**Background**

An operator of indoor model building sites lets visitors drive a fleet of 1/14 machines in sand and fine gravel. Its own workshop repairs them. The fleet lacks a machine that loads trucks in narrow spaces: a radio-controlled, oil-hydraulic compact track loader with a four-in-one bucket, whose floor opens away from its back.

**Goals**

- Lift and carry a payload of 0.7 kg without tipping on level ground.
- Empty the bucket over truck sides 150 mm high.
- Stray no more than 25 mm fore and aft as the bucket rises, because beginners drive it.
- Raise a full bucket from the ground to the top in 4 s.
- Travel at 0.13 m/s or more, and turn on the spot fully loaded on a dry hard floor.
- Cut a path as wide as its own tracks.
- Work hard for 12 minutes on a charge, and recharge with the battery in place.
- Stop and hold its load when the radio signal is lost.
- Let the workshop change worn running parts with hand tools, a small press and a soldering torch.

**Constraints**

- Storage bay: 320 mm long, 165 mm wide and 170 mm high, with the arms down.
- Mass: 5.5 kg at most.
- Supply: 7.4 V. The fleet's chargers have 5.5 x 2.1 mm plugs.
- Radio: the fleet's ten-channel receiver, 47 x 33.1 x 14.7 mm.
- Oil pressure: 20 bar, as in the fleet's other hydraulic machines.
- Environment: abrasive dust, damp sand, room temperature.
- Volume: 300 a year.
- Maker: a small model-engineering shop. It can justify hard tooling for one part at most, and has few hours for hand fitting.

**Design reasoning**

Positions are in mm: x forward from the hull's rear face, z up from the ground.

## What the work asks of the machine

**1. Two load cases set the strength.** One is a stuck bucket with the oil at 2 MPa. The other is both tracks pushing at stall. Carrying 0.7 kg is milder than either.

## Lifting almost straight up

**2. Each arm hangs on two links.** A single pivot at the arm pin would be simpler. But at a radius of 201 mm the tool pin would swing from x = 190 to 230, which is 40 mm against the 25 allowed. With a 38.5 mm rear link and a 102 mm control link it stays between about 192 and 210, and rises from 13 to 219 mm.

**3. The load stays close to the tracks.** At its farthest it lies about 90 mm ahead of the front idler: 0.7 x 9.81 x 0.090 = 0.62 N m. At 4.9 kg, the loader resists that if its centre of gravity lies only 13 mm behind the idler. Pump, valve and tank therefore go to the rear.

**4. The arms are hollow.** A solid bar would leave the hoses outside, among the links. Two 1.5 mm stainless plates stand 8 mm apart, closed by 1 mm webs. At full lift a stuck bucket loads each arm with about 33 N, 162 mm from the weakest section. Less the web slot, that section is 11.5 mm deep: 33 x 162 / (2 x 1.5 x 11.5² / 6) = about 81 N/mm², well within 304 stainless.

## Three motions from one small pump

**5. Cylinders work in pairs at 2 MPa.** The worst places in their travel decide:

| Motion | Bore / rod | Available | Needed |
|---|---|---|---|
| Lift | 10 / 5 | 2 x 157 N | about 100 N: 1.45 kg at the bucket, rising up to 7 mm per mm of stroke |
| Tilt | 8 / 4 | 2 x 75 N on a 7.1 mm lever = 1.07 N m | about 0.45 N m for bucket and load |
| Clam, opening | 6 / 4 | 2 x 31.4 N on 12.6 mm = 0.79 N m | 0.27 N m for the load, plus the clam |

The lift rod is weakest at its 1.9 mm thread relief: 118 N / 2.8 mm² = 42 N/mm². Barrels and caps are nickelled brass, and rods are stainless.

**6. One brass block holds three rotary spools.** Three separate valves would need more fittings in the tail. Each 6 mm spool is turned 45 degrees either way by a micro servo. Opposite slots balance the oil pressure, and the closed middle position holds the load. That needs 0.005 to 0.01 mm of play, so spools are gauged and picked to their bores instead of lapped.

**7. The pump runs only on demand.** It gives 0.05 mL x 6500 rpm = 0.33 L/min. At 2 MPa it needs 0.016 N m, and the brushless motor is rated at 0.03. At 0.0095 N m an amp that takes 1.7 A. A pump of 0.04 mL would take 0.3 A less, but lift too slowly. The case is 16 mm long, and its fittings end 2 mm short of the hull side. The tank holds about 35 mL, while all the rods together displace under 3 mL.

## Tracks that turn on the spot

**8. The motors lie along the hull.** Placed end to end on the sprocket axis, two 52 mm gearmotors need 104 mm, and the hull is 66 mm wide inside. Side by side they fit, and 16-tooth mitre gears turn the drive outward. A post carries the end of each motor shaft beyond its gear, so the shaft is held on both sides of the teeth.

**9. Turning sets the torque.** Loaded, with friction of 0.8, it takes 0.8 x 55 N x 0.1105 m / 4 = 1.22 N m. Over the 118 mm between the tracks that is 10.3 N a track, or 0.18 N m at the 17.5 mm pitch radius. The motor is rated at 0.42.

**10. The hull side carries the belt pull.** Stall torque of 0.95 N m pulls the belt with 54 N. The sprocket overhangs the outer of two 686 bearings by 7.5 mm, and they stand 22.5 mm apart, so the belt alone puts 72 N on that bearing before pretension. The gear loads the inner bearing harder: its tooth force of 0.95 / 0.0054 = 176 N acts 10.6 mm inboard of it and puts about 260 N on it. The gears are spared the belt's pull.

**11. The belts get the one mould.** Metal link tracks would need no mould, but every joint would wear in sand. A rubber belt has none. A bought aramid ply, 26 x 0.3 mm, keeps its pitch and carries the pull: 54 / (22.4 x 0.3) = 8 N/mm² beside the sprocket windows. A tooth that takes it alone presses on its window's edge with 54 / (3 x 0.3) = 60 N/mm²; tearing there is to be tested. A jack screw shifts the front idler through 4 mm to fit and tension it.

## A bucket that comes off and drops its load

**12. Two wedge hooks and two screws hold the bucket.** Plain cross pins would rattle as they wear. Here cone-point M4 screws draw the lower tab back and down, and the hooks wedge the blade against the coupler.

**13. The floor opens by 38 degrees.** At full height the floor tips only about 30 degrees down, which may leave damp sand inside. Opening the clam lets it fall out behind the floor. Hardened side cutters bring the cut to 148 mm, the width over the belts.

## Hoses, wires and access

**14. Hoses run inside the structure as far as the front of the arms.** They leave through windows in the hull and bow inside the towers; the tilt and clam lines go on through the arms. Nylon strip covers the edges of the windows and of the tilt hoses' slots. Quick couplings part the clam's lines, which cross to the bucket in open loops.

**15. The battery stays under a tilting cab.** Its charging socket is behind the rear door. The pack can be lifted out only with the arms raised, and oil alone would then hold them above the hands. Two channels of 1 mm stainless, kept on studs in the rear door, therefore prop the lift cylinders. Each hooks under the pin of the rod eye and stands on the cylinder's cap. It takes the oil's full pull of 118 N and half of the 100 N load: 168 / (2 x 3 x 1) = 28 N/mm² at the pin. The cab's floor and roof are nylon, so the aerials can lie beneath them; the range amid the steel is to be tested. The receiver, controllers, servos, motors, pump, gears, bearings, fittings and seals are bought.

## Making 300 a year

- Hull, arms, coupler, bucket and cab: mostly laser-cut stainless, bent where needed. Tabs and slots locate the sheets of hull and arms for welding; thick pieces are silver-soldered.
- Pivots in the weldments: reamed in line after welding, so weld distortion does not set their alignment.
- Wheels, pins, bushes, hubs and most cylinder parts: turned from bar.
- Motor mounts, valve block and tank: milled.
- Rear door, tail cover, cab roof, cab interior and seat: printed in nylon powder, with no tools.
- Belts: pressed round a split drum inside four segments that draw outward.

## Order of assembly and service

1. Weld the structures, ream, drill and paint.
2. Fit the inner track frames, pump set, motor sets and final drives.
3. Fit battery tray, valve and equipment tray, then sprockets, wheels and belts.
4. Lay the hoses inside the hull. Fit deck, battery and cab, then rear links, lift cylinders and arms.
5. Hang the bucket, lay the other hoses, bleed the system, and close the tail and door.

Before the battery is lifted out, the arms are raised fully, both props are hooked in from the front, and the arms are let down onto them.

With the belt off, wheels come out once their E-clips are removed. With the sprocket off too, a final drive pulls out through the hull side, gear included.

## Check against the brief

- Payload 0.7 kg: the cylinders lift it by calculation; tipping is to be tested.
- Truck sides of 150 mm: met. The teeth clear 168 mm with the bucket closed and fully tipped.
- Stray of 25 mm: missed. Only a bucket that is kept level stays within it, at about 18.5 mm. If a beginner forgets the tilt, the bucket turns back 60 degrees with the arms: its teeth, 82 mm ahead of the pin, lose 82 x (1 - cos 60°) = 41 mm and regain only 10 from the pin. An angle sensor on the coupler must therefore steer the tilt valve while the arms move. Its room, its wire through the arms and the circuit that mixes it into the tilt servo's signal have still to be worked out; the model has none of them. A fixed mix in the transmitter would go on tipping the bucket once the lift cylinders reach their end, and spill the load.
- Lift in 4 s: met by estimate, even with the bucket kept level; to be tested. The pump's ideal flow gives 1.2 s; 15 mm/s is allowed after losses, which gives 2.8 s. Levelling adds 1.7 mL to the lift's 6.5, hence 2.8 x 8.2 / 6.5 = 3.5 s. With a pump of 0.04 mL a turn it would be 4.3 s.
- Speed: met, 0.156 m/s at 85 rpm against 0.13. Turning on the spot: met by calculation.
- Path width: met, 148 mm for both.
- 12 minutes: to be tested. 1.3 Ah at an estimated 5.3 A gives 14.7 minutes, but only 11.8 if the usual fifth stays in the pack; if the test bears that out, a larger pack or a lower draw is needed.
- Charging in place: met by the wiring, which runs from the socket through the fuse to the pack. Whether the fleet's chargers give its 8.4 V must be asked.
- Lost signal: motors stop and spools centre. Creep past the spools is to be tested.
- Repairs: met for wheels, belts, bushes, cutters and final drives. A gearmotor is slow to change, because the equipment tray must come out first. Cylinder seals lie behind bonded caps: heat from the torch softens the sealant, and fresh sealant closes them again, but this has still to be tried.
- Dust and damp sand: not shown. The rods have no wipers and the wheel bushes no seals; add them, or prove the wear in sand before release.
- Storage bay: met, about 288 x 148 x 150.5 mm in 320 x 165 x 170.
- Mass: estimated at 4.9 kg; to be weighed.
- 7.4 V pack, 5.5 x 2.1 mm socket, 47 x 33.1 x 14.7 mm receiver and relief valve set to 20 bar: met.
- One hard tool: met, the belt mould.
- Few hours of hand fitting: open until spool picking and gear shimming are timed.

Two more weak spots stay open: the shallow tip at full height, and spools that must be matched. If damp sand clings even with the clam open, the tilt needs more travel; the maker has yet to agree to the matching.

design.py (build123d, millimetres) builds the pieces and their assembly, and ends with product, the parts list, where each made piece names the folder of its shop programs. Its other words: bodies: what moves as one, the first standing still; joins: how the copies of a body hold; joints: a tree, each at 0 in the pose drawn; stops: copies that meet at the end of a range; loops: pins that close a linkage; couples: gears, screws, belts and cables; cables: drawn only; order: each copy with the way it comes from, and how far; show: about six seconds of the product at work; digs: goes into the ground; yearly: how many are made in a year; spec: the ratings, loads, sizes and flows of such a product; drives: what moves each axis; tools: tool points with their payload. Part 1 of 5:

FILE: design.py
"""Radio-controlled hydraulic compact track loader, 1/14, with a four-in-one bucket.

x runs forward from the hull's rear face, y to the left, z up from the ground.
Side outlines are lists of (x, z) or (x, z, corner radius).
"""
import functools
from collections import namedtuple
from math import acos, asin, atan2, cos, degrees, dist, pi, radians, sin, sqrt, tan

from build123d import *


SIDES = RIGHT, LEFT = -1, 1
UP, DOWN, FORE, AFT = (0, 0, 1), (0, 0, -1), (1, 0, 0), (-1, 0, 0)
PITCH = {1.6: 0.35, 2: 0.4, 2.5: 0.45, 3: 0.5, 4: 0.7, 5: 0.8, 6: 1}  # ISO metric coarse
FINE = 0.5  # pitch of the cylinder caps
PLAY = 0.06  # off a pin or shaft that runs in a reamed hole
PRESS = 0.03  # on a bush that is pressed in
TAB_PLAY = 0.2  # of a tab in its laser-cut slot
FORMED = 0.8  # pilot hole in nylon for a bolt that forms its own thread, in diameters


def polar(p, length, angle):
    return p[0] + length * cos(radians(angle)), p[1] + length * sin(radians(angle))


def bearing(p, q):
    return degrees(atan2(q[1] - p[1], q[0] - p[0]))


def at_x(p, q, x):
    return x, p[1] + (q[1] - p[1]) * (x - p[0]) / (q[0] - p[0])


def at_z(p, q, z):
    return p[0] + (q[0] - p[0]) * (z - p[1]) / (q[1] - p[1]), z


def xyz(p, y=0):
    return p[0], y, p[1]


# Pivots
LINK_PIN = (13.5, 98.5)  # rear link in the tower
LINK_TUBE = (16.5, 121)
ARM_PIN = (29.5, 133.5)
EAR_PIN = (58.5, 74)  # control link in the arm
CONTROL_PIN = (160, 62)  # control link on the hull
LIFT_BASE, LIFT_TOP = (27.5, 37.5), (54.5, 100.5)
TOOL_PIN = (193, 17)
ARM_TUBE = (184.5, 25)
TILT_BASE, TILT_END = (176, 88), (203, 31)
CLAM_PIN = (211, 59)
CLAM_BASE, CLAM_END = (197, 66), (205.5, 17)
CAB_PIN, CAB_OPEN = (76, 107), 70
BIG_PIN, SMALL_PIN = 4, 3
PIN_HEAD, CLIP_T, CLIP_GAP = 1, 0.6, 0.3
CLIP = {3: (2.3, 6), 4: (3.2, 7)}  # DIN 6799: groove and outside, by the pin
KEEPER_T, KEEPER_PITCH, KEEPER_BOLT = 1, 7, 1.6
KEEPER_WAY = {"tower": 170, "arm": 100, "blade": 90}
BOSS_D, BOSS_T = 11, 1

# Hull
HULL_Y, HULL_T, HULL_L = 35, 2, 172
INNER_Y = HULL_Y - HULL_T
BELLY_Z, BELLY_T, SILL_Z, DECK_Z = 19, 3, 62, 98
TAIL_FOOT, TAIL_ANGLE = (35.5, BELLY_Z), 20
TAIL_TOP = at_x(TAIL_FOOT, polar(TAIL_FOOT, 10, 180 - TAIL_ANGLE), HULL_T)
BELLY = [TAIL_TOP, (*TAIL_FOOT, 2 * BELLY_T), (HULL_L, BELLY_Z, 2 * BELLY_T), (HULL_L, SILL_Z)]
SHEET = 1.5  # towers, arms and cab
PANEL = 2  # deck, trays, servo plate and cab door: one diameter of M2 thread
DECK_TOP = DECK_Z + PANEL
TOWER_Y, TOWER_Z = 49, 31.5  # inner face, lower edge
TOWER = [(0, TOWER_Z, 1), (32.5, TOWER_Z, 2), (37.5, 54, 35), (58.5, 65.5, 0.6), (58, 67.3, 0.6), (31.5, 68.5, 20), (27, 105.5, 9), (6, 105, 7), (0, 91, 12)]
TOWER_TABS, TOWER_TAB_L = (47, 62.5, 82), 6.5  # of the rear plate, in the towers' rear edges
SIDE_TABS, SIDE_TAB_L = (42, 72), 8  # of the hull sides, in the rear plate
BELLY_TABS = [(0, 4.5, 23.5), (1, 10, 20), (1, 100, 20), (2, 15, 15)]  # flange, start and length, in the hull sides' edges
HOSE_WINDOW = [(9, 60, 3), (32, 60, 3), (32, 94.5, 3), (23, 94.5, 3), (18, 91, 3), (9, 91, 3)]
EDGING_T, EDGING_LIP = 0.6, 1  # grommet strip in the openings that hoses slide in
BRACE_X, BRACE_TAB = (26, 32), 3
BRACKET_Z, BRACKET_W, BRACKET_TAB = 55, 12, 6
BRACKET = [(INNER_Y, BRACKET_Z), (48, BRACKET_Z, 3), (48, 66)]  # y, z
COVER_L, COVER_W, COVER_T, COVER_FROM = 35, 68, 5, 1
COVER_SCREWS = [(s, y) for s in (10, 32) for y in (-20.5, 20.5)]  # up the tail from its foot, and across
COVER_RIB = 10.4
DRIVE_Y = 13  # each gearmotor from the middle
MOUNT_SCREWS = [(x, DRIVE_Y + y) for x in (66.5, 77) for y in (-7.5, 7.5)] + [(60, 22.5)]
PUMP_SCREWS = [(60, -6), (60, 10)]
NOSE_SCREWS = [(162, -18), (162, 18)]
BAY_SCREWS = [(x, y) for x in (145.5, 154.5) for y in (-14, 14)]
FLOOR_Z = BELLY_Z + BELLY_T

# Rear door
DOOR_Y, DOOR_Z, DOOR_GAP, DOOR_WALL = 47, (32, 96), 1, 2
DOOR_FACE, DOOR_PANEL, DOOR_BUMPER = -9, -10.5, -12
HINGE_AT, HINGE_ZS = (-1.3, -48.5), (48, 82.5)
HINGE_L, HINGE_T, HINGE_R, HINGE_BACK, HINGE_SEAT = 10, 0.6, 1.2, 1.5, 1.3
HINGE_OUTER = [(-u, v) for u in (2.8, 6) for v in (-3, 3)]
HINGE_INNER = [(7.2, v) for v in (-3, 3)]
LAMP_X, BEZEL_T, LENS_T = -11, 1, 2.5
TAIL_LAMP, TAIL_LAMPS = (11, 19), [(-38, 76), (38, 76)]
AMBER_LAMP, AMBER_AT = (14, 7), (0, 80)
CATCH_Y, CATCH_Z, CATCH_PITCH = 41, 60, 6
MAGNET_D, MAGNET_T, MAGNET_HOLE = 4, 2, 4.25
PROP, PROP_AXIS, PROP_HOOK, PROP_SLACK = (5.8, 7.4, 1), 3.6, 0.8, 0.3  # arm prop: deep, wide, thick; from its back to the lift rod's axis
PROP_Y, PROP_ZS, PROP_JAW, PROP_STUD = 23, (39.7, 48.5), 1.4, 3  # where the door keeps them; the upper one stands round the valve's screw heads

# Tracks
TRACK_Y, BELT_W, BAND_T, LUG_H = 59, 30, 3, 3
RUN_Z = BAND_T + LUG_H
SPROCKET_AT, SPROCKET_R, SPROCKET_TEETH, SPROCKET_T = (66, 38.5), 16.5, 10, 3
ROLLER_R, IDLER_R, WAIST_R = 8, 11, 5
ROLLERS = [(77 + 19.5 * k, RUN_Z + ROLLER_R) for k in range(4)]
REAR_IDLER, FRONT_IDLER = (52, RUN_Z + IDLER_R), (162.5, RUN_Z + IDLER_R)
PLY_AT, PLY_W, PLY_T = 1, 26, 0.3  # the aramid ply lies so far from the inner face, and is the pitch line
WHEEL_W, WHEEL_GAP, WHEEL_BORE, FLANGE_T = 9.6, 5, 5, 3
FRAME_GAP, FRAME_T = 16, 2
GUIDE_W, GUIDE_H = 4.4, 2.5  # lugs inside the belt, between the wheels' rims
FRAME_IN, FRAME_OUT = TRACK_Y - FRAME_GAP / 2 - FRAME_T, TRACK_Y + FRAME_GAP / 2 + FRAME_T
TOP_RUN = bearing(FRONT_IDLER, SPROCKET_AT) - degrees(asin((SPROCKET_R - IDLER_R) / dist(FRONT_IDLER, SPROCKET_AT))) - 90  # where the taut belt leaves both wheels
FRAME_CLEAR, BEAM_CLEAR = 1, GUIDE_H + 0.8  # under the top run; the belt stands taut, without the bow of a slack one, and frame and steps keep clear of it


def under_belt(x, clear):
    return at_x(polar(FRONT_IDLER, IDLER_R - clear, TOP_RUN), polar(SPROCKET_AT, SPROCKET_R - clear, TOP_RUN), x)


FRAME = [(46.5, 10.5, 5), (171, 10.5, 3), (*under_belt(171, FRAME_CLEAR), 5), (*under_belt(89.5, FRAME_CLEAR), 2), (91, 24, 14), (47, 23.5, 5)]
STEPS, STEP_SCREW, STEP_T = [(94, 41.5), (113, 36.5)], (5, -9), 2
STEP_SCREWS = [(x + k * STEP_SCREW[0], z + k * STEP_SCREW[1]) for x, z in STEPS for k in (0, 1)]
FRAME_MOUNTS, MOUNT_HOLE, MOUNT_D, MOUNT_SPIGOT, BEAM_SINK = [(106, 34.5), (128, 30)], 3.4, 11, 6, 3.5
CARRIER_SCREWS, TENSION = [(148, 25.5), (148, 16)], (-2.5, 1.5)
BEAM_NOSE, JACK_L = 138, 16
HOUSING_Y, HOUSING_D, HOUSING_BORE, HOUSING_FLANGE = (26.5, 54), 16, 11, (27, 3)
HOUSING_SCREWS = [polar((0, 0), 10.8, a) for a in (45, 135, 225, 315)]
BALL_BEARING = (6, 13, 5)  # 686
HUB_D, HUB_H, HUB_BORE, HUB_CIRCLE, HUB_BOLTS, CAP_D = 21, 8, 9, 7.7, 10, 11
HUB_MOUTH, HUB_LEAD, HUB_ROUND = 9.6, 20, 0.2  # lead-in for the cap's O-ring (ISO 3601-2): across, degrees, radius of its edges
HUB_SCREWS = [polar((0, 0), HUB_CIRCLE, 360 / HUB_BOLTS * k) for k in range(HUB_BOLTS)]
SHAFT_END, SHAFT_FLAT, CAP_SPIGOT = 63, 2.5, 3
JOURNAL, GEAR_SHAFT, HUB_SHAFT = BALL_BEARING[0] + 0.006, 3.97, BALL_BEARING[0] - 0.02  # k5 in the bearings, slip fits in gear and hub
JOURNAL_RELIEF, SHIM = 5.9, (8, 4, 0.5)  # DIN 988: one behind each gear takes its thrust, and is picked to set the mesh
GEAR_M, GEAR_Z, GEAR_FACE, GEAR_BORE, GEAR_BACK = 0.8, 16, 2.8, 4, HOUSING_Y[0] - SHIM[2] - DRIVE_Y
GEAR_SCREW = 10.5  # from the apex
MOTOR_X, MOTOR_D, MOTOR_L, MOTOR_HOLES, MOUNT_T = 83.5, 25, 52, 17, 4  # 25 mm gearmotor face
NOSE_X, NOSE_W = (64.5, 69.5), 7  # the post that bears the motor's shaft beyond its gear

# Arms
ARM_IN, ARM_OUT, DOUBLER_T, WEB_T = 37, 48, 0.5, 1
ARM_Y, ARM_GAP, ARM_SKIN = (ARM_IN + ARM_OUT) / 2, ARM_OUT - ARM_IN - 2 * SHEET, ARM_OUT + DOUBLER_T
HEEL, CREST, SADDLE, KNEE = (24.5, 139, 5), (50, 136, 30), (85, 107, 50), (186, 80, 2.5)
CHIN, ARCH, EAR, PIT, NAPE = (186, 63.5, 2.5), (67.5, 99.5, 12), (62.8, 69.3, 4.2), (42, 127.5, 10), (24.5, 128.3, 5)
ARM_REAR = [SADDLE, CREST, HEEL, NAPE, PIT, (47.7, 97.6, 2), (58.3, 93.1, 1.5), (53.3, 69.3, 4.2), EAR, ARCH]
TOP_WEB = [at_x(SADDLE, KNEE, 120), SADDLE, CREST, at_x(HEEL, CREST, 33)]
KNEE_WEB = [(KNEE[0], 67), KNEE, at_x(SADDLE, KNEE, 140)]
LOWER_WEB = [at_z(EAR, ARCH, 81), ARCH, at_x(ARCH, CHIN, 180)]
PIT_WEB = [at_x(NAPE, PIT, 31), PIT, at_z(PIT, ARM_REAR[5], 117)]
WEBS = {  # each with its tabs in both arm plates: flange, start and length
    "top": (TOP_WEB, [(0, 4, 6), (2, 10, 6)]), "knee": (KNEE_WEB, [(1, 5, 6), (1, 40, 6)]),
    "lower": (LOWER_WEB, [(1, 20, 6), (1, 100, 6)]), "pit": (PIT_WEB, [(0, 0.5, 2.5), (1, 8.5, 2)]),
}
HOSE_SLOT, HOSE_SLOT_AT = (26, 9), (158, 79.8)  # for the tilt hoses
LEG_T = 10
LEG_IN = ARM_IN - LEG_T
LEG = [(179, 24, 3), (183.5, 12.5, 1), (188, 11, 1), (197, 11.5, 2), (199, 18, 4), (190, 46, 30), (186, 80, 5), (180, 96, 3), (170.5, 95, 3), (175.5, 78, 20), (178.5, 38, 40)]
ARM_TUBE_D, LINK_TUBE_D = 8, 7
LINK_IN, LINK_OUT, LINK_EAR, CHEEK_T = 35.3, 48.8, 1.5, 2
CHEEK_SCREWS = [(10.8, 119.5), (17.3, 129.3), (22.4, 125.5)]
BUSH_D, SMALL_BUSH_D, CONTROL_T, CONTROL_W = 6, 5, 3, 7
COUPLING_AT, COUPLING_Y, COUPLING_PITCH, COUPLING_T, ARM_SLOPE = at_x(SADDLE, KNEE, 152), 44, 6, 4, bearing(SADDLE, KNEE)

# Cylinders: z runs from the base pin to the rod pin, the ports face -x
Ram = namedtuple("Ram", "bore rod stroke out stop y base end")  # out: how far it stands extended; stop: the bottom of its bore
LIFT = Ram(10, 5, 41.5, 0.9, 10, ARM_Y, LIFT_BASE, LIFT_TOP)
TILT = Ram(8, 4, 30, 4.6, 11, 19.5, TILT_BASE, TILT_END)
CLAM = Ram(6, 4, 10, 9.8, 11, 64.6, CLAM_BASE, CLAM_END)
RAM_WALL, RAM_PORT, RAM_SEAT, RAM_SHOULDER, BORE_RUN_OUT = 1, 6.4, 9, 4, 0.5
EYE_W, EYE_R, EYE_L, EYE_TAP, BASE_R = 5, 3.2, 5.5, 5, 3.75
PISTON_L, PISTON_SEAL, ROD_THREAD, ROD_STUD, ROD_RELIEF = 3.5, 1.45, 2.5, 3.5, 1
CAP_LAP, CAP_L, CAP_WALL, CAP_PORT, CAP_ROOM, CAP_SEAL = 3.5, 7, 0.8, 2.6, 4.2, 5.65
CAP_RECESS = 1  # the piston's front land runs into the cap, so that a full wall stands between thread and banjo seat
CORD, GROOVE_W, GROOVE_H = 1, 1.3, 0.8  # O-rings, squeezed 20 %
SEAT_WASHER = (5, 3.1, 0.6)  # keeps the banjo of the slim clam cap clear of the rod
BANJO = {3: (5, 3.5, 2, 7, 2.3), 5: (8, 4.5, 4, 10, 2.5)}  # by thread: ring, its height, stud, axis to the barb's tip, barb over the seat

# Coupler and bucket
BLADE_X, BLADE_T, BLADE_Y = 210, 2, 71.2
BLADE = [(BLADE_X, 55), (BLADE_X, 14.8, 4), (223, 10.3)]
CLAM_IN, LEVER_T, LEVER_IN = 71.5, 2, 58
CLAM_HEEL, CLAM_ANGLE, CLAM_FLOOR = (224, 10.5), 11, 41
CLAM_LIP = polar(CLAM_HEEL, CLAM_FLOOR, CLAM_ANGLE)
TEETH, TOOTH_PITCH, TOOTH_W, TOOTH_OUT = 8, 17.7, 6, 10.5
TOOTH_YS, TOOTH_NOTCH = [TOOTH_PITCH * (k - (TEETH - 1) / 2) for k in range(TEETH)], 1.5
RIB_YS, RIB_TAB = (57.8, 69.7), (27, 39)  # inner faces
POST_D, POST_AT = 4, polar(CLAM_BASE, 8.5, bearing(CLAM_BASE, CLAM_PIN))  # ties each pair of levers
LUG_T, LUG_Y, HOOK_T = 8, 64.75, 6
PLATE_X, PLATE_T, PLATE_Y, PLATE_Z = 208, 2, 45, (19.7, 46)
FORK = 11.5  # over the coupler's ribs
RAM_NOTCH = (14, 9.5)  # wide and deep, for the tilt cylinders' caps
HOOK_Y, HOOK_WEDGE, HOOK_TAB = 37, 30, (47.5, 50.5)
LATCH_AT, LATCH_BAR, LATCH_Z, LATCH_TENON = (204, 6.5), (8, 21, 6), 25.5, 12
LATCH_SCREW, LATCH_HOLE, LATCH_DRAW, LATCH_POINT = (4, 10), 4.2, 0.6, 0.4  # the tab's holes lie so far ahead of the cone points

# Oil supply
PUMP_AT, PUMP_Y, PUMP_SIZE, PUMP_L = (42, 37), (-9, 6), 22, 16
PUMP_BOLTS, PUMP_MOTOR_BOLTS = [polar(PUMP_AT, 11, a) for a in (135, 315)], [polar(PUMP_AT, 9.5, a) for a in (45, 225)]
PUMP_PORTS = [(37, 35), (47, 39)]  # pressure, suction
PUMP_SHAFT, COUPLER_D, COUPLER_BORE, COUPLER_Y = 3.175, 8, 3.2, (-8.4, 2.2)  # Oldham coupling: it takes 0.7 of offset, the screw holes allow 0.2
COUPLER_HUB, COUPLER_SOCKET, COUPLER_TENON, COUPLER_SCREW, COUPLER_GAP = 3.6, 3, (2, 1.2), 1.5, 0.1
VALVE_X, VALVE_Y, VALVE_Z = (10, 26), 25, (36, 58)
SPOOL_X, SPOOL_YS, SPOOL_D, SPOOL_PLAY = 18, (0, 14, -14), 6, 0.01  # lift, tilt, clam; spools are graded and picked to their bores for 0.005 to 0.01 of play
SPOOL_MOUTH, SPOOL_CONE = 6.6, 60  # lead-in for the spool's O-ring
PRESSURE_Z, RETURN_Z, GALLERY_OFF, BORE_END = 46.5, 41, 4, 41.5
PORT_Z, PORT_OFF, PORT_DEPTH, PORT_RISE, PORT_EDGE = 51.5, 2.75, 4.8, 20, 49.5  # the ports rise, so that their hoses lead away from the pump's rotor
VALVE_SCREWS, VALVE_HOLE, POST_Y, POSTS = [(-7, 48.5), (7, 48.5)], 2.8, 22.5, (12, 20)
SPOOL_TIP, SPOOL_SEAL, SPOOL_NECK, SPOOL_WAY, SPOOL_DRAIN = 42.3, 55.8, (4.2, 2.6), 1.5, 2
CUP_D, CUP_BORE, CUP_Z, HORN_D, HORN_W, HORN_Z = 12, 8, (59.6, 63), 7, 3.9, (60.2, 62, 63.5)
SERVO_PLATE_Z = VALVE_Z[1] + POSTS[0]
SERVO_L, SERVO_W, SERVO_AX, SERVO_EAR, SERVO_HOLES = 22.8, 12.2, 6.1, 2.5, (-8.6, 19.2)
SERVO_Z = SERVO_PLATE_Z + PANEL + SERVO_EAR
SPLINE_D, SPLINE_L, SPLINE_Z = 4.8, 3, SERVO_Z - 13.8
TRAY_Z, TRAY_X = 52.5, (60, 138)
TRAY_TOP = TRAY_Z + PANEL
TRAY = [(-INNER_Y, SILL_Z), (-INNER_Y, TRAY_Z, 2 * PANEL), (INNER_Y, TRAY_Z, 2 * PANEL), (INNER_Y, SILL_Z)]
TRAY_SCREWS = [(86, 59.5), (132, 59.5)]
TANK_X, TANK_Y, TANK_WALL, TANK_SIDE, GASKET_T, LID_T = (60, 90), 25, 2.5, 4, 0.5, 5
TANK_TOP = DECK_Z - LID_T - 0.8 * GASKET_T  # the gasket is squeezed 20 %
TANK_CORNERS = [(x, y) for x in (62.8, 87.2) for y in (-22.2, 22.2)]
TANK_PORT, TANK_FLOOR = (71, 61), 2
FILLER_AT, FILLER_THREAD, FILLER_VENT = (65.5, -14), (6, 0.75), 1.5  # in the deck, behind the cab
FILLER_D, FILLER_H, FILLER_SLOT = 9, 5.5, 1
BLOCK_X, BLOCK_Y, BLOCK_H, BLOCK_Z, BLOCK_PITCH, BLOCK_SCREW = (53, 60), 20, 11, 67.5, 5.5, 3
BLOCK_INLETS = [(-8, -BLOCK_PITCH / 2), (-13, BLOCK_PITCH / 2)]
DECK_SCREWS, DECK_TABS = [(63, -4.5), (63, 4.5)], [(-26, 93), (26, 93)]
EXHAUST_AT, SWITCH_AT = (17, 12), (46.5, 10)

# Electrics
BAY = [(138, 46), (138, FLOOR_Z, 2 * PANEL), (166, FLOOR_Z)]
BATTERY, BATTERY_X, PAD_T = (22, 60, 29), 154.5, 1.5
COLLAR_Z, COLLAR_T, FOAM_SQUEEZE, BAY_GATE = 34, 8, 0.26, 25
RIBBON_W, RIBBON_T = 10, 0.3
RECEIVER, RECEIVER_X, RECEIVER_WALL, PLUG, PLUG_Z, PIN_PITCH, PIN_W = (33.1, 47, 14.7), 108.5, 6, (14, 2.5, 7.9), 10.4, 2.54, 0.6  # JR servo plugs
CHANNELS = [PIN_PITCH * (k - 6.5) for k in range(14)]
SOCKET_AT, SOCKET_THREAD = (26, 84), (8, 0.75)  # for the charger, behind the rear door
BOARD_X, BOARD_Y, BOARD_T = (12, 37), 26, 1.2
BOARD_Z = SERVO_PLATE_Z + PANEL + POSTS[1]
SPEAKER_Z, LAMP_WIRE, LAMP_HOLE = 79, (-28.5, 85), 5

CAB_Y, CAB_BACK, CAB_EAVE, CAB_TOP, CAB_LEAN = 32.5, 71, 141, 150.5, 17.5
CAB_IN = CAB_Y - SHEET
CAB_FOOT = (152.5, SILL_Z + SHEET)
CAB_BROW = at_z(CAB_FOOT, polar(CAB_FOOT, 10, 90 + CAB_LEAN), CAB_EAVE)
CAB_FRONT = [(HULL_L - 0.5, CAB_FOOT[1]), (*CAB_FOOT, SHEET), CAB_BROW]
WINDOW = [(103, 85, 5), (134.5, 85, 4), (119.5, 133, 5), (81, 133, 7), (81, 120, 4), (98, 109, 10)]
MESH = [(98.5, 78, 5), (139.5, 78, 3), (120.3, 139.5, 3), (77, 139.5, 8), (77, 117.5, 5), (94.5, 106, 8)]
MESH_T, MESH_PITCH, MESH_BAR, GLASS_T = 0.8, 4.5, 0.9, 1
ROOF_SCREWS, TUB_SCREWS = [(88, 136.5), (115, 136.5)], [(105, 81.2), (133, 81.2)]
CAB_HINGES, CAB_CATCH = (20, 64), (27.5, 42)  # up the front
WORK_LAMP, WORK_LAMP_AT = (9, 5.5), (135, 26.5, 145)
BROW_WEB = 2.5  # fills the corner inside the roof's rounded front edge, between the lamps
TUB_Z, TUB_STEP = 76, 135
HEEL_R, HEEL_REST = 2, 64  # the open cab stands on the deck with two heels
CAB_PIN_HEAD, CAB_WASHER, CAB_SPRING = (6, 1.5), (8, 4.2, 0.5), (8, 4.2, 0.4, 0.5)  # each disc spring presses with 140 N, for 140 N mm of friction; the cab's weight asks 100 of both
M3_WASHER = (7, 3.2, 0.5)

HOLES = []  # the holes that the piece in hand has drilled, for the jig and the mill
Hole3 = namedtuple("Hole3", "at way d depth kind core sink cone pitch")


# ---------------------------------------------------------------- sketch and feature helpers

def corners(points, closed=True):
    """Lines (a, b) and arcs (a, middle, b) round a run of corners."""
    marks, n = [], len(points)
    for k, p in enumerate(points):
        if len(p) < 3 or not closed and k in (0, n - 1):
            marks.append([p[:2]])
            continue
        before, after = bearing(points[k - 1], p), bearing(p, points[(k + 1) % n])
        turn = (after - before + 180) % 360 - 180
        hand, reach = (90 if turn > 0 else -90), p[2] * tan(radians(abs(turn)) / 2)
        start = polar(p, -reach, before)
        marks.append([start, polar(polar(start, p[2], before + hand), p[2], before - hand + turn / 2), polar(p, reach, after)])
    run = []
    for k, mark in enumerate(marks):
        run += [tuple(mark)] * (len(mark) == 3)
        if (closed or k < n - 1) and dist(mark[-1], marks[(k + 1) % n][0]) > 1e-6:
            run.append((mark[-1], marks[(k + 1) % n][0]))
    return run


def face(run):
    made = Face(Wire([Edge.make_line(*part) if len(part) == 2 else Edge.make_three_point_arc(*part) for part in run]))
    return made if made.normal_at().Z > 0 else -made


def outline(points):
    return face(corners(points))


def wrapped(*circles):
    """The outline drawn anticlockwise round circles (x, y, r); a negative r is a hollow."""
    ways = [bearing(a, b) - degrees(asin((b[2] - a[2]) / dist(a[:2], b[:2]))) - 90 for a, b in zip(circles, circles[1:] + circles[:1])]
    run = []
    for k, c in enumerate(circles):
        sweep = (ways[k] - ways[k - 1]) % 360 - 360 * (c[2] < 0)
        following = circles[(k + 1) % len(circles)]
        run.append(tuple(polar(c, c[2], ways[k - 1] + sweep * f) for f in (0, 0.5, 1)))
        run.append((polar(c, c[2], ways[k]), polar(following, following[2], ways[k])))
    return face(run)


def folded(points, t):
    """The section of a bent sheet: one face runs through the points, the metal lies to their left."""
    near = corners(points, closed=False)
    far = []
    for k, part in enumerate(near):
        first, last = (part, part) if len(part) == 2 else (near[k - 1], near[k + 1])
        ways = [bearing(*first), bearing(part[0], part[-1]), bearing(*last)]
        far.append(tuple(polar(p, t, a + 90) for p, a in zip(part, ways if len(part) == 3 else ways[:2])))
    return face([*near, (near[-1][-1], far[-1][-1]), *(part[::-1] for part in far[::-1]), (far[0][0], near[0][0])])


def tabs(run, spots, t, play=0):
    """The end faces of a bent sheet's tabs; with play, their slots."""
    faces = []
    for k, start, length in spots:
        way = bearing(run[k], run[k + 1])
        ends, faces_at = (start - play / 2, start + length + play / 2), (-play / 2, t + play / 2)
        faces.append(outline([polar(polar(run[k], ends[i], way), faces_at[j], way + 90) for i, j in ((0, 0), (1, 0), (1, 1), (0, 1))]))
    return faces


def side(y):
    """The plane of side outlines at y; it extrudes toward -y."""
    return Plane.XZ.offset(-y)


def rings(spots, d, mode=Mode.SUBTRACT):
    with Locations(*spots):
        Circle(d / 2, mode=mode)


def boxes(*spans, mode=Mode.ADD):
    """Blocks given as (x0, x1, y0, y1, z0, z1)."""
    for span in spans:
        low, high = [min(span[k:k + 2]) for k in (0, 2, 4)], [max(span[k:k + 2]) for k in (0, 2, 4)]
        add(Solid.make_box(*(b - a for a, b in zip(low, high)), Plane(low)), mode=mode)


def rod(at, way, d, length, mode=Mode.ADD):
    add(Solid.make_cylinder(d / 2, length, Plane(at, z_dir=way)), mode=mode)


def turned(profile, mode=Mode.ADD):
    """Revolves a half section of (radius, z) corners about z."""
    revolve(Plane.XZ * outline(profile), Axis.Z, mode=mode)


def drill(spots, way, d, depth, kind="drill", core=0, sink=0, cone=90, pitch=None):
    """Drilled, reamed, tapped or flat-bottomed holes. core: a blind hole is drilled so deep, and ends in the drill's point. sink, cone: a countersink's diameter and angle."""
    pitch = pitch or (PITCH[d] if kind == "tap" else 0)
    r = (d - pitch) / 2 - 0.1 * (kind == "ream")
    half = [(0, 0), (sink / 2, 0), (d / 2, (sink - d) / 2 / tan(radians(cone / 2)))] if sink else [(0, 0), (d / 2, 0)]
    half += [(d / 2, depth)]
    half += [(r, depth), (r, core), (0, core + 0.6 * r)] if core else [(0, depth)]
    tool = Solid.revolve(Plane.XZ * outline(half), 360, Axis.Z)
    add([Plane(p, z_dir=way).location * tool for p in spots], mode=Mode.SUBTRACT)
    HOLES.extend(Hole3(Vector(p), Vector(way).normalized(), d, depth, kind, core, sink, cone, pitch) for p in spots)


def through(spots, t, d, kind="drill"):
    """Holes through a plate that lies about y = 0."""
    drill([xyz(p, -t / 2) for p in spots], (0, 1, 0), d, t, kind)


def handed(part, hand):
    """Pieces are built for the left; the right one is the mirror image."""
    if hand == LEFT:
        return part
    flip = lambda v: Vector(v.X, -v.Y, v.Z)
    HOLES[:] = [h._replace(at=flip(h.at), way=flip(h.way)) for h in HOLES]
    return mirror(part, Plane.XZ)


def keeper_screw(pin, where):
    return polar(pin, KEEPER_PITCH, KEEPER_WAY[where])


TAIL = Plane(xyz(TAIL_FOOT), x_dir=xyz(polar((0, 0), 1, 180 - TAIL_ANGLE)), z_dir=xyz(polar((0, 0), 1, 270 - TAIL_ANGLE)))
FRONT = Plane(xyz(CAB_FOOT), x_dir=(0, 1, 0), z_dir=xyz(polar((0, 0), 1, CAB_LEAN)))


# ---------------------------------------------------------------- hull

def make_hull_side():
    with BuildPart() as plate:
        with BuildSketch(Plane.XZ):
            add(outline([*BELLY, (101, SILL_Z, 6), (92, DECK_TOP, 6), (HULL_T, DECK_TOP)]))
            for pin, r in ((LINK_PIN, 5.5), (CONTROL_PIN, 5)):
                rings([pin], 2 * r, Mode.ADD)
            add(wrapped((*CAB_PIN, 5), (CAB_PIN[0] - 2, 94, 5), (CAB_PIN[0] + 6, 94, 5)))  # cab hinge ear
            with Locations(*[(HULL_T / 2, z) for z in SIDE_TABS]):
                Rectangle(HULL_T, SIDE_TAB_L)
            add(tabs(BELLY, BELLY_TABS, BELLY_T, TAB_PLAY), mode=Mode.SUBTRACT)
            for x, z, wide in ((sum(BRACE_X) / 2, TOWER_Z, BRACE_TAB), (CONTROL_PIN[0], BRACKET_Z, BRACKET_TAB)):
                with Locations((x, z + SHEET / 2)):
                    Rectangle(wide + TAB_PLAY, SHEET + TAB_PLAY, mode=Mode.SUBTRACT)
            rings(FRAME_MOUNTS, MOUNT_SPIGOT)
            rings(TRAY_SCREWS, 2.4)
            add(outline(HOSE_WINDOW), mode=Mode.SUBTRACT)
            with Locations((76, 75)):
                with GridLocations(4, 8, 7, 2):
                    RectangleRounded(2.4, 6.2, 1, mode=Mode.SUBTRACT)  # side grille
        extrude(amount=HULL_T / 2, both=True)
        through([LINK_PIN, CAB_PIN], HULL_T, BIG_PIN, "ream")
        through([LIFT_BASE, CONTROL_PIN], HULL_T, SMALL_PIN, "ream")
        through([SPROCKET_AT], HULL_T, HOUSING_D, "ream")  # after welding, in one jig with the motor mounts' holes in the belly
        through([(SPROCKET_AT[0] + u, SPROCKET_AT[1] + v) for u, v in HOUSING_SCREWS], HULL_T, 2, "tap")
    return plate.part


BELLY_SCREWS = [(x, s * y) for s in SIDES for x, y in MOUNT_SCREWS] + PUMP_SCREWS + NOSE_SCREWS


def make_belly():
    with BuildPart() as belly:
        extrude(Plane.XZ * folded(BELLY, BELLY_T), INNER_Y, both=True)
        for tab in tabs(BELLY, BELLY_TABS, BELLY_T):
            extrude(Plane.XZ * tab, HULL_Y, both=True)
        with BuildSketch(TAIL):
            with Locations((20, 0)):
                RectangleRounded(16, 32, 4)  # service opening under the tail cover
        extrude(amount=-BELLY_T, mode=Mode.SUBTRACT)
        drill([(*p, BELLY_Z) for p in BELLY_SCREWS], UP, 2.2, BELLY_T, sink=4.5)
        drill([(*p, BELLY_Z) for p in BAY_SCREWS], UP, 2, BELLY_T, "tap")
        drill([TAIL.from_local_coords(p) for p in COVER_SCREWS], -TAIL.z_dir, 2, BELLY_T, "tap")
    return belly.part


HINGE_SEATS = [(HINGE_AT[1] + u, z + v) for z in HINGE_ZS for u, v in HINGE_INNER]


def make_rear_plate():  # behind the door
    with BuildPart() as plate:
        with BuildSketch(Plane.YZ):
            half = [(TOWER_Y, TOWER_Z), (TOWER_Y, TOWER[-1][1] - 2), (HULL_Y + 4, DECK_TOP, 6)]
            add(outline(half + [(-p[0], *p[1:]) for p in half[::-1]]))
            with Locations(*[(0, z) for z in TOWER_TABS]):
                Rectangle(2 * (TOWER_Y + SHEET), TOWER_TAB_L)
            with Locations(*[(s * (HULL_Y - HULL_T / 2), z) for s in SIDES for z in SIDE_TABS]):
                Rectangle(HULL_T + TAB_PLAY, SIDE_TAB_L + TAB_PLAY, mode=Mode.SUBTRACT)
            with Locations((-21, 51), (21, 51)):
                RectangleRounded(19, 28, 3, mode=Mode.SUBTRACT)  # to the valve's end fittings
            with Locations((0, SPEAKER_Z)):
                rings([(0, 0), *(polar((0, 0), 5.5, 45 * k) for k in range(8))], 2.5)  # loudspeaker grille
            rings(VALVE_SCREWS, VALVE_HOLE)
            rings([LAMP_WIRE], LAMP_HOLE)
            rings([SOCKET_AT], SOCKET_THREAD[0] + 0.3)
            rings([(CATCH_Y, CATCH_Z)], MAGNET_HOLE)
        extrude(amount=HULL_T)
        drill([(0, *p) for p in HINGE_SEATS], FORE, 1.6, HULL_T, "tap")
        drill([(0, *p) for p in DECK_TABS], FORE, 2.2, HULL_T, sink=4.5)
    return plate.part


def make_tower():
    with BuildPart() as tower:
        with BuildSketch(Plane.XZ):
            add(outline(TOWER))
            with Locations(*[(HULL_T / 2, z) for z in TOWER_TABS]):
                Rectangle(HULL_T + TAB_PLAY, TOWER_TAB_L + TAB_PLAY, mode=Mode.SUBTRACT)
            with Locations((sum(BRACE_X) / 2, TOWER_Z + SHEET / 2)):
                Rectangle(BRACE_TAB + TAB_PLAY, SHEET + TAB_PLAY, mode=Mode.SUBTRACT)
        extrude(amount=SHEET / 2, both=True)
        through([LINK_PIN], SHEET, BIG_PIN, "ream")
        through([LIFT_BASE], SHEET, SMALL_PIN, "ream")
        through([keeper_screw(LIFT_BASE, "tower")], SHEET, KEEPER_BOLT, "tap")
    return tower.part


def make_tower_brace():
    with BuildPart() as brace:
        with BuildSketch(Plane.XY.offset(TOWER_Z)):
            with Locations((sum(BRACE_X) / 2, 0)):
                Rectangle(BRACE_X[1] - BRACE_X[0], TOWER_Y - HULL_Y)
                Rectangle(BRACE_TAB, TOWER_Y - HULL_Y + 2 * SHEET)
        extrude(amount=SHEET)
    return brace.part


def make_sleeve(outside, bore, length, edge=0.3):
    """Bosses, spacers and bushes."""
    r, b = outside / 2, bore / 2
    with BuildPart() as sleeve:
        turned([(b, 0), (r - edge, 0), (r, edge), (r, length - edge), (r - edge, length), (b, length)])
    return sleeve.part


def make_pivot_boss():
    return make_sleeve(BOSS_D, BIG_PIN + 0.2, BOSS_T)


def make_boss(room):
    """Bears the lift cylinder's base pin close beside the eye."""
    length = room - EYE_W / 2 - 0.3
    with BuildPart() as boss:
        add(make_sleeve(2 * BASE_R, 0, length))
        drill([(0, 0, length)], DOWN, SMALL_PIN, length, "ream")
    return boss.part


def make_eye_boss():
    return make_boss(LIFT.y - HULL_Y)


def make_tower_boss():
    return make_boss(TOWER_Y - LIFT.y)


def make_link_bracket():
    half, top = BRACKET_W / 2, BRACKET[-1][1]
    with BuildPart() as bracket:
        extrude(Plane.YZ * folded(BRACKET, SHEET), half, both=True)
        with BuildSketch(side(60)):
            add(outline([(-half, 50), (half, 50), (half, top, half), (-half, top, half)]))
        extrude(amount=30, mode=Mode.INTERSECT)
        boxes(*((s * BRACKET_TAB / 2, s * half, INNER_Y, HULL_Y, BRACKET_Z, top) for s in SIDES), mode=Mode.SUBTRACT)
        drill([(0, BRACKET[-1][0], CONTROL_PIN[1])], (0, -1, 0), SMALL_PIN, SHEET, "ream")
    return bracket.part


def make_tail_cover():
    with BuildPart() as cover:
        with BuildSketch():
            with Locations((COVER_FROM + COVER_L / 2, 0)):
                RectangleRounded(COVER_L, COVER_W, 5)
        extrude(amount=COVER_T)
        fillet(cover.edges().group_by(Axis.Z)[-1], 3)
        with BuildSketch(Plane.YZ):
            rings([(COVER_RIB * (k - 2.5), COVER_T + 0.9) for k in range(6)], 4, Mode.ADD)  # flutes between the ribs
        extrude(amount=COVER_L + 2, mode=Mode.SUBTRACT)
        with Locations((COVER_FROM + COVER_L / 2, 0, 0)):
            Box(COVER_L - 16, COVER_W - 34, 4, mode=Mode.SUBTRACT)  # sump
        with Locations(*[(*p, COVER_T) for p in COVER_SCREWS]):
            Hole(1.2)
    return cover.part


DECK = [(TANK_X[0] + 7, DECK_TOP), (HULL_T, DECK_TOP, 2 * PANEL), (HULL_T, 90)]


def make_engine_deck():
    edge = INNER_Y - 0.3
    with BuildPart() as deck:
        extrude(Plane.XZ * folded(DECK, PANEL), edge, both=True)
        boxes((0, 7, -21, 21, 85, 101), *((0, 19, s * 30.3, s * 34, 85, 101) for s in SIDES), mode=Mode.SUBTRACT)
        with BuildSketch(Plane.XY.offset(DECK_Z)):
            with Locations((32, 0)):
                with GridLocations(1, 4, 1, 13):
                    SlotOverall(16, 2)  # grille
            with Locations((51, -13)):
                with GridLocations(1, 4, 1, 6):
                    SlotOverall(14, 2)
            rings([EXHAUST_AT, SWITCH_AT], 6.3, Mode.ADD)
            rings(DECK_SCREWS, 2.4, Mode.ADD)
            rings([FILLER_AT], FILLER_D + 1, Mode.ADD)
        extrude(amount=PANEL, mode=Mode.SUBTRACT)
        drill([(HULL_T, *p) for p in DECK_TABS], FORE, 2, PANEL, "tap")
    return deck.part


EXHAUST_D, EXHAUST_WALL, EXHAUST_L, EXHAUST_CUT = 6, 0.5, 14, 30


def make_exhaust():
    with BuildPart() as pipe:
        rod((0, 0, 0), UP, EXHAUST_D, 2 * EXHAUST_L)
        rod((0, 0, 0), UP, EXHAUST_D - 2 * EXHAUST_WALL, 2 * EXHAUST_L, Mode.SUBTRACT)
        split(bisect_by=Plane((0, 0, EXHAUST_L), z_dir=xyz(polar((0, 0), 1, 90 + EXHAUST_CUT))), keep=Keep.BOTTOM)
    return pipe.part


# ---------------------------------------------------------------- rear door

CATCH_SCREWS = [(CATCH_Y, CATCH_Z + k * CATCH_PITCH / 2) for k in (-1, 1)]
CATCH_X = DOOR_FACE + DOOR_WALL


def make_rear_door():
    low, high = DOOR_Z
    inside = DOOR_Y - DOOR_WALL
    with BuildPart() as door:
        with BuildSketch(Plane.XZ):
            add(outline([(-DOOR_GAP, low), (-DOOR_GAP, high), (DOOR_FACE, high, 5), (DOOR_FACE, 69, 5), (DOOR_PANEL, 66, 5), (DOOR_PANEL, 49.5, 5), (DOOR_BUMPER, 46.5, 5), (DOOR_BUMPER, low, 8)]))
        extrude(amount=DOOR_Y, both=True)
        fillet([e for e in door.edges() if abs(abs(e.center().Y) - DOOR_Y) < 0.01 and e.center().X < -DOOR_GAP - 0.01], 4)
        for size, spots in ((TAIL_LAMP, TAIL_LAMPS), (AMBER_LAMP, [AMBER_AT])):  # lamp plinths
            with BuildSketch(Plane.YZ.offset(LAMP_X)):
                with Locations(*spots):
                    RectangleRounded(size[0] + 1, size[1] + 1, 2)
            extrude(amount=4)
        with BuildSketch(Plane.YZ.offset(CATCH_X)):
            add(outline([(-inside, low + 4, 3), (inside, low + 4, 3), (inside, high - 3, 3), (-inside, high - 3, 3)]))
        extrude(amount=10, mode=Mode.SUBTRACT)  # hollow
        boxes(*((DOOR_FACE + 0.3, -DOOR_GAP, -DOOR_Y, 3.5 - DOOR_Y, z - 5.5, z + 5.5) for z in HINGE_ZS))  # hinge seats
        boxes(*((CATCH_X - 1, CATCH_X + 5, -8, 8, z + PROP[1] / 2 - PRESS, z + PROP[1] / 2 + PROP_JAW) for z in PROP_ZS))  # jaws that keep the arm props from turning
        for z in PROP_ZS:
            rod((CATCH_X - 1, 0, z), FORE, PROP_STUD + PRESS, 3.5)  # studs that grip them
        for y, z in (*TAIL_LAMPS, AMBER_AT):
            rod((LAMP_X, y, z), FORE, 3.2, 5, Mode.SUBTRACT)
        for y, z in CATCH_SCREWS:
            rod((DOOR_BUMPER, y, z), FORE, 2, 6, Mode.SUBTRACT)
        for z in HINGE_ZS:
            for u, v in HINGE_OUTER:
                rod((HINGE_AT[0] + u, -DOOR_Y, z + v), (0, 1, 0), FORMED * 1.6, 4.2, Mode.SUBTRACT)
    return door.part


def make_bezel(size):
    with BuildPart() as bezel:
        with BuildSketch():
            RectangleRounded(*size, 2)
            RectangleRounded(size[0] - 2, size[1] - 2, 1, mode=Mode.SUBTRACT)
        extrude(amount=BEZEL_T)
    return bezel.part


def make_lens(size):
    with BuildPart() as lens:
        with BuildSketch():
            RectangleRounded(size[0] - 2.2, size[1] - 2.2, 1)
        extrude(amount=LENS_T)
        fillet(lens.edges().group_by(Axis.Z)[-1], 0.8)
        rod((0, 0, 0), UP, 2, 1, Mode.SUBTRACT)  # for the diode's tip
    return lens.part


def make_tail_bezel():
    return make_bezel(TAIL_LAMP)


def make_amber_bezel():
    return make_bezel(AMBER_LAMP)


def make_tail_lens():
    return make_lens(TAIL_LAMP)


def make_amber_lens():
    return make_lens(AMBER_LAMP)


def make_work_lens():
    return make_lens((WORK_LAMP[0] + 2, WORK_LAMP[1] + 1.5))


CATCH = (5, 6, 11)


def make_catch_block():
    with BuildPart() as block:
        boxes((CATCH_X, CATCH_X + CATCH[0], CATCH_Y - CATCH[1] / 2, CATCH_Y + CATCH[1] / 2, CATCH_Z - CATCH[2] / 2, CATCH_Z + CATCH[2] / 2))
        drill([(CATCH_X, *p) for p in CATCH_SCREWS], FORE, 1.6, CATCH[0], "tap")
    return block.part


def make_hinge_leaf(outer):
    """Miniature hinge about z: the outer leaf lies on a door's edge, the inner one under the door."""
    with BuildPart() as leaf:
        if outer:
            rod((0, 0, -1.9), UP, 2 * HINGE_R, 3.8)
            boxes((-7.5, -1.3, HINGE_BACK - HINGE_T, HINGE_BACK, -HINGE_L / 2, HINGE_L / 2), (-1.3, -0.3, HINGE_BACK - HINGE_T - 0.2, HINGE_BACK, -1.9, 1.9))
            rod((0, 0, -2), UP, 1.06, 4, Mode.SUBTRACT)
            for u, v in HINGE_OUTER:
                rod((u, 0, v), (0, 1, 0), 1.7, 2, Mode.SUBTRACT)
        else:
            rod((0, 0, -HINGE_L / 2), UP, 1, HINGE_L)
            for z in (-HINGE_L / 2, 2):
                rod((0, 0, z), UP, 2 * HINGE_R, 3)
                boxes((HINGE_SEAT - HINGE_T, HINGE_SEAT, 0, 2, z, z + 3))
            boxes((HINGE_SEAT - HINGE_T, HINGE_SEAT, 1.7, 9, -HINGE_L / 2, HINGE_L / 2))
            for u, v in HINGE_INNER:
                rod((0, u, v), FORE, 1.7, 2, Mode.SUBTRACT)
    return leaf.part


# ---------------------------------------------------------------- tracks

def belt_arcs():
    """The taut belt's inner face, anticlockwise: (centre, radius, from angle, to angle); straights join the arcs."""
    rear = (bearing(SPROCKET_AT, REAR_IDLER) - degrees(asin((IDLER_R - SPROCKET_R) / dist(SPROCKET_AT, REAR_IDLER))) - 90) % 360
    return [(FRONT_IDLER, IDLER_R, -90, TOP_RUN), (SPROCKET_AT, SPROCKET_R, TOP_RUN, rear), (REAR_IDLER, IDLER_R, rear, 270)]


BELT_ARCS = belt_arcs()
MESH_ANGLE = (BELT_ARCS[1][2] + BELT_ARCS[1][3]) / 2  # a sprocket tooth stands here


def belt_face(out):
    return wrapped(*((*centre, r + out) for centre, r, _, _ in BELT_ARCS))


def belt_places(shift):
    """One place a pitch of the ply, on the band's middle: x along the belt, z outward."""
    line = belt_face(PLY_AT).outer_wire()
    count = round(line.length / (2 * pi * (SPROCKET_R + PLY_AT) / SPROCKET_TEETH))
    first = line.param_at_point(polar(SPROCKET_AT, SPROCKET_R + PLY_AT, MESH_ANGLE))
    places = []
    for k in range(count):
        u = (first + (k + shift) / count) % 1
        p, way = line.position_at(u), line.tangent_at(u)
        out = Vector(way.Y, 0, -way.X)
        out *= 1 if out.dot(Vector(p.X - ROLLERS[1][0], 0, p.Y - 25)) > 0 else -1
        places.append(Plane(Vector(p.X, 0, p.Y) + out * (BAND_T / 2 - PLY_AT), x_dir=Vector(0, 1, 0).cross(out), z_dir=out).location)
    return places


def make_lug(hand):
    top, edge = BAND_T / 2 + LUG_H, BELT_W / 2
    with BuildPart() as lug:
        with BuildSketch(Plane.YZ):
            add(outline([(hand * y, z) for y, z in ((1.2, 0), (edge, 0), (edge, top - 1.2), (edge - 2.5, top), (2.6, top), (1.2, BAND_T / 2))]))
            with Locations(*[(hand * (4.6 + 2 * k), top) for k in range(4)]):
                Rectangle(0.6, 0.6, mode=Mode.SUBTRACT)  # sipes
        extrude(amount=4, both=True)
        extrude(Plane.XZ * outline([(-3.7, 0), (3.7, 0), (2.3, top), (-2.3, top)]), BELT_W, both=True, mode=Mode.INTERSECT)
    return lug.part


def belt_windows():
    return [p * Solid.make_box(4.2, 3.6, 8, Plane((-2.1, -1.8, -4))) for p in belt_places(0)]


def make_belt_ply():
    """Carries the pull and keeps the pitch; the sprocket's teeth bear on the edges of its holes."""
    with BuildPart() as ply:
        extrude(Plane.XZ * (belt_face(PLY_AT + PLY_T / 2) - belt_face(PLY_AT - PLY_T / 2)), PLY_W / 2, both=True)
        add(belt_windows(), mode=Mode.SUBTRACT)
    return ply.part


@functools.cache
def make_track_belt():
    ply = make_belt_ply()
    lugs = {hand: make_lug(hand) for hand in SIDES}
    with BuildPart() as guide:
        extrude(Plane.XZ * outline([(-2.2, 0), (2.2, 0), (1.2, -BAND_T / 2 - GUIDE_H), (-1.2, -BAND_T / 2 - GUIDE_H)]), GUIDE_W / 2, both=True)
    with BuildPart() as belt:
        extrude(Plane.XZ * (belt_face(BAND_T) - belt_face(0)), BELT_W / 2, both=True)
        add([p * lugs[RIGHT] for p in belt_places(1 / 3)] + [p * lugs[LEFT] for p in belt_places(2 / 3)] + [p * guide.part for p in belt_places(0.5)])
        add(belt_windows(), mode=Mode.SUBTRACT)
        add(ply, mode=Mode.SUBTRACT)
    return belt.part


def make_frame_plate(inner):
    slide = sum(TENSION) / 2
    with BuildPart() as plate:
        with BuildSketch(Plane.XZ):
            add(outline(FRAME))
            for (x, z), d in ((FRONT_IDLER, 3.2), *((p, 2.2) for p in CARRIER_SCREWS)):  # tension slots
                with Locations((x + slide, z)):
                    SlotCenterToCenter(TENSION[1] - TENSION[0], d, mode=Mode.SUBTRACT)
            rings(FRAME_MOUNTS if inner else STEP_SCREWS, MOUNT_SPIGOT if inner else 2.2)
        extrude(amount=FRAME_T / 2, both=True)
        through([REAR_IDLER, *ROLLERS], FRAME_T, SMALL_PIN, "ream")
    return plate.part


def make_inner_frame_plate():
    return make_frame_plate(True)


def make_outer_frame_plate():
    return make_frame_plate(False)


def make_frame_beam():
    """The same on both sides: it is tapped and counterbored from both faces."""
    half = FRAME_GAP / 2
    with BuildPart() as beam:
        extrude(Plane.XZ * outline([(93, 30, 3), (112, 23.5, 6), (BEAM_NOSE, 23.5, 1), (*under_belt(BEAM_NOSE, BEAM_CLEAR), 1), (*under_belt(90.5, BEAM_CLEAR), 2)]), half, both=True)
        through(FRAME_MOUNTS, FRAME_GAP, MOUNT_HOLE)
        for s in SIDES:
            drill([xyz(p, s * half) for p in FRAME_MOUNTS], (0, -s, 0), MOUNT_SPIGOT, BEAM_SINK, "flat")
            drill([xyz(p, s * half) for p in STEP_SCREWS], (0, -s, 0), 2, 5.3, "tap", core=6.5)
    return beam.part

def make_frame_mount():
    """One spigot is soldered into the hull, the other locates the inner frame plate and the beam."""
    r, spigot, length = MOUNT_D / 2, (MOUNT_SPIGOT - 0.1) / 2, FRAME_IN - HULL_Y
    tip = length + 2 * FRAME_T
    with BuildPart() as mount:
        turned([(0, -HULL_T), (spigot, -HULL_T), (spigot, 0), (r, 0), (r, length), (spigot, length), (spigot, tip - 0.4), (spigot - 0.4, tip), (0, tip)])
        drill([(0, 0, tip)], DOWN, 3, 11, "tap", core=12.5)
    return mount.part


SPACER_D, JACK_D = 4, 7


def make_frame_spacer(d=SPACER_D):
    with BuildPart() as spacer:
        add(make_sleeve(d, 0, FRAME_GAP))
        drill([(0, 0, 0)], UP, 2, 3.8, "tap", core=5)
        drill([(0, 0, FRAME_GAP)], DOWN, 2, 3.8, "tap", core=5)
    return spacer.part


def make_jack_block():
    """The idler plates' upper spacer. Its screw pushes on the frame beam, and is keyed through a window of the belt, between the idler's rims."""
    with BuildPart() as block:
        add(make_frame_spacer(JACK_D))
        drill([(JACK_D / 2, 0, FRAME_GAP / 2)], AFT, 3, JACK_D, "tap")
    return block.part


def make_step_plate():
    with BuildPart() as step:
        extrude(Plane.XZ * outline([(-2.2, 3.2, 1.5), (-3.6, -8, 2), (6.8, -12, 2), (9, 0.2, 1.5)]), STEP_T / 2, both=True)
        through([(0, 0), STEP_SCREW], STEP_T, 2.2)
    return step.part


def make_idler_plate():
    with BuildPart() as plate:
        with BuildSketch(Plane.XZ):
            add(outline([(145, 13, 2), (168, 12.5, 2), (171, 23.5, 2), (145, 30.5, 2)]))
            rings(CARRIER_SCREWS, 2.2)
        extrude(amount=SHEET / 2, both=True)
        through([FRONT_IDLER], SHEET, SMALL_PIN, "ream")
    return plate.part


def make_wheel(r):
    half = [(WHEEL_BORE / 2, WHEEL_W / 2), (3.5, WHEEL_W / 2), (r, WHEEL_GAP / 2 + 1.2), (r, WHEEL_GAP / 2), (WAIST_R, WHEEL_GAP / 2)]
    with BuildPart() as wheel:
        turned(half + [(x, -z) for x, z in half[::-1]])
    return wheel.part


def make_roller():
    return make_wheel(ROLLER_R)


def make_idler():
    return make_wheel(IDLER_R)


def make_wheel_bush():
    r, b = (WHEEL_BORE + PRESS) / 2, SMALL_PIN / 2
    with BuildPart() as bush:
        turned([(b, FLANGE_T), (2.7, FLANGE_T), (3, FLANGE_T - 0.3), (3, 0), (r, 0), (r, -4.2), (r - 0.3, -4.5), (b, -4.5)])
    return bush.part


def shank(d, grip, length=None):
    """A pin's shank below z = 0, with the groove for a DIN 6799 clip."""
    r, root, z = (d - PLAY) / 2, CLIP[d][0] / 2, -grip - CLIP_GAP
    end = z - CLIP_T - 0.05
    tip = -length if length else end - 0.3 * d
    return [(r, 0), (r, z), (root, z), (root, end), (r, end), (r, tip + 0.3), (r - 0.3, tip), (0, tip)]


AXLE_HEAD = {"roller": (5, 2), "idler": (4, 2)}  # across flats, high


def make_axle(kind, grip):
    flats, high = AXLE_HEAD[kind]
    with BuildPart() as axle:
        with BuildSketch():
            RegularPolygon(flats / 2, 6, major_radius=False)
        extrude(amount=high)
        turned([(flats / 2, high), (flats, high), (flats, high - flats / 2)], Mode.SUBTRACT)
        turned([(0, 0), *shank(SMALL_PIN, grip)])
    return axle.part


def make_roller_axle():
    return make_axle("roller", FRAME_OUT - FRAME_IN)


def make_idler_axle():
    return make_axle("idler", FRAME_OUT - FRAME_IN + 2 * SHEET)


def make_sprocket():
    root = SPROCKET_R - 0.05
    with BuildPart() as sprocket:
        with BuildSketch():
            Circle(root)
            with PolarLocations(0, SPROCKET_TEETH):
                add(outline([(root - 1, -1.75), (root + 2.8, -0.8, 0.5), (root + 2.8, 0.8, 0.5), (root - 1, 1.75)]))
            with PolarLocations(0, SPROCKET_TEETH, 180 / SPROCKET_TEETH):  # gullets for the belt's guide lugs
                add(outline([(root + 1, -2.7), (root + 1, 2.7), (root - GUIDE_H - 0.4, 1.6, 1.2), (root - GUIDE_H - 0.4, -1.6, 1.2)]), mode=Mode.SUBTRACT)
            with BuildSketch(mode=Mode.SUBTRACT):
                Circle(BALL_BEARING[0] / 2 + 0.1)
                Rectangle(2 * SHAFT_FLAT + 0.2, HUB_D, mode=Mode.INTERSECT)  # drives on the shaft's two flats
        extrude(amount=SPROCKET_T)
        drill([(*p, SPROCKET_T) for p in HUB_SCREWS], DOWN, 1.6, SPROCKET_T, "tap")
    return sprocket.part


SPROCKET_Y = TRACK_Y - SPROCKET_T / 2
HUB_SEAT = SHAFT_END - SPROCKET_Y - SPROCKET_T + 0.2  # the shaft's screw bears here


def make_hub():
    r, b, bore, mouth = HUB_D / 2, BALL_BEARING[0] / 2, HUB_BORE / 2, HUB_MOUTH / 2
    lead_in = [(mouth, HUB_H, HUB_ROUND), (bore, HUB_H - (mouth - bore) / tan(radians(HUB_LEAD)), HUB_ROUND)]
    with BuildPart() as hub:
        turned([(b, 0), (r, 0), (r, HUB_H - 0.5), (r - 0.5, HUB_H), *lead_in, (bore, HUB_SEAT), (b, HUB_SEAT)])
        drill([(*p, HUB_H) for p in HUB_SCREWS], DOWN, 1.8, HUB_H)
    return hub.part


def make_hub_cap():
    r, root, end = (HUB_BORE - PLAY) / 2, HUB_BORE / 2 - GROOVE_H, -CAP_SPIGOT
    groove = [(x, end / 2 + k * GROOVE_W / 2) for x, k in ((r, 1), (root, 1), (root, -1), (r, -1))]  # an O-ring grips the hub
    with BuildPart() as cap:
        turned([(0, 1.5), (CAP_D / 2 - 0.4, 1.5), (CAP_D / 2, 1.1), (CAP_D / 2, 0), (r, 0), *groove, (r, end + 0.3), (r - 0.3, end), (0, end)])
    return cap.part


GEAR_SEAT, GEAR_FLAT = DRIVE_Y + 4.5, 1.5
BEARING_GAP = HOUSING_Y[0] + BALL_BEARING[2], HOUSING_Y[1] - BALL_BEARING[2]


def make_sprocket_shaft():  # z is the distance from the loader's middle
    r, g, h, (near, far) = JOURNAL / 2, GEAR_SHAFT / 2, HUB_SHAFT / 2, HOUSING_Y
    relief = [(r, BEARING_GAP[0]), *((JOURNAL_RELIEF / 2, z) for z in BEARING_GAP), (r, BEARING_GAP[1])]
    with BuildPart() as shaft:
        turned([(0, GEAR_SEAT), (g - 0.3, GEAR_SEAT), (g, GEAR_SEAT + 0.3), (g, near + 0.2), (r - 0.3, near + 0.2), (r, near + 0.5), *relief, (r, far), (4, far), (4, SPROCKET_Y),
                (h, SPROCKET_Y), (h, SHAFT_END - 0.3), (h - 0.3, SHAFT_END), (0, SHAFT_END)])
        boxes((GEAR_FLAT, 4, -4, 4, GEAR_SEAT, near - 1), *((s * SHAFT_FLAT, s * 4, -4, 4, SPROCKET_Y, SHAFT_END) for s in SIDES), mode=Mode.SUBTRACT)
        drill([(0, 0, SHAFT_END)], DOWN, 3, 5.5, "tap", core=7)
    return shaft.part


def make_bearing_spacer():
    return make_sleeve(8, BALL_BEARING[0] + 0.1, BEARING_GAP[1] - BEARING_GAP[0])


def make_bearing_housing():
    """The outer rings slide in and are bonded, so that no press force passes through the balls."""
    (near, far), r, seat, wide = HOUSING_Y, (HOUSING_D - 0.03) / 2, (BALL_BEARING[1] + 0.02) / 2, BALL_BEARING[2]
    rim, top = HOUSING_FLANGE[0] / 2, HULL_Y + HOUSING_FLANGE[1]
    with BuildPart() as housing:
        turned([(seat + 0.3, near), (r - 0.4, near), (r, near + 0.4), (r, HULL_Y), (rim, HULL_Y), (rim, top - 0.4), (rim - 0.4, top), (r, top), (r, far - 0.4), (r - 0.4, far),
                (seat + 0.3, far), (seat, far - 0.3), (seat, far - wide), (HOUSING_BORE / 2, far - wide), (HOUSING_BORE / 2, near + wide), (seat, near + wide), (seat, near + 0.3)])
        drill([(*p, top) for p in HOUSING_SCREWS], DOWN, 2.4, HOUSING_FLANGE[1])
    return housing.part


MOUNT_FOOT, NOSE_TOP = FLOOR_Z + 6, SPROCKET_AT[1] + NOSE_W / 2
MOTOR_SCREWS = [polar((0, 0), MOTOR_HOLES / 2, a) for a in (35, 215)]
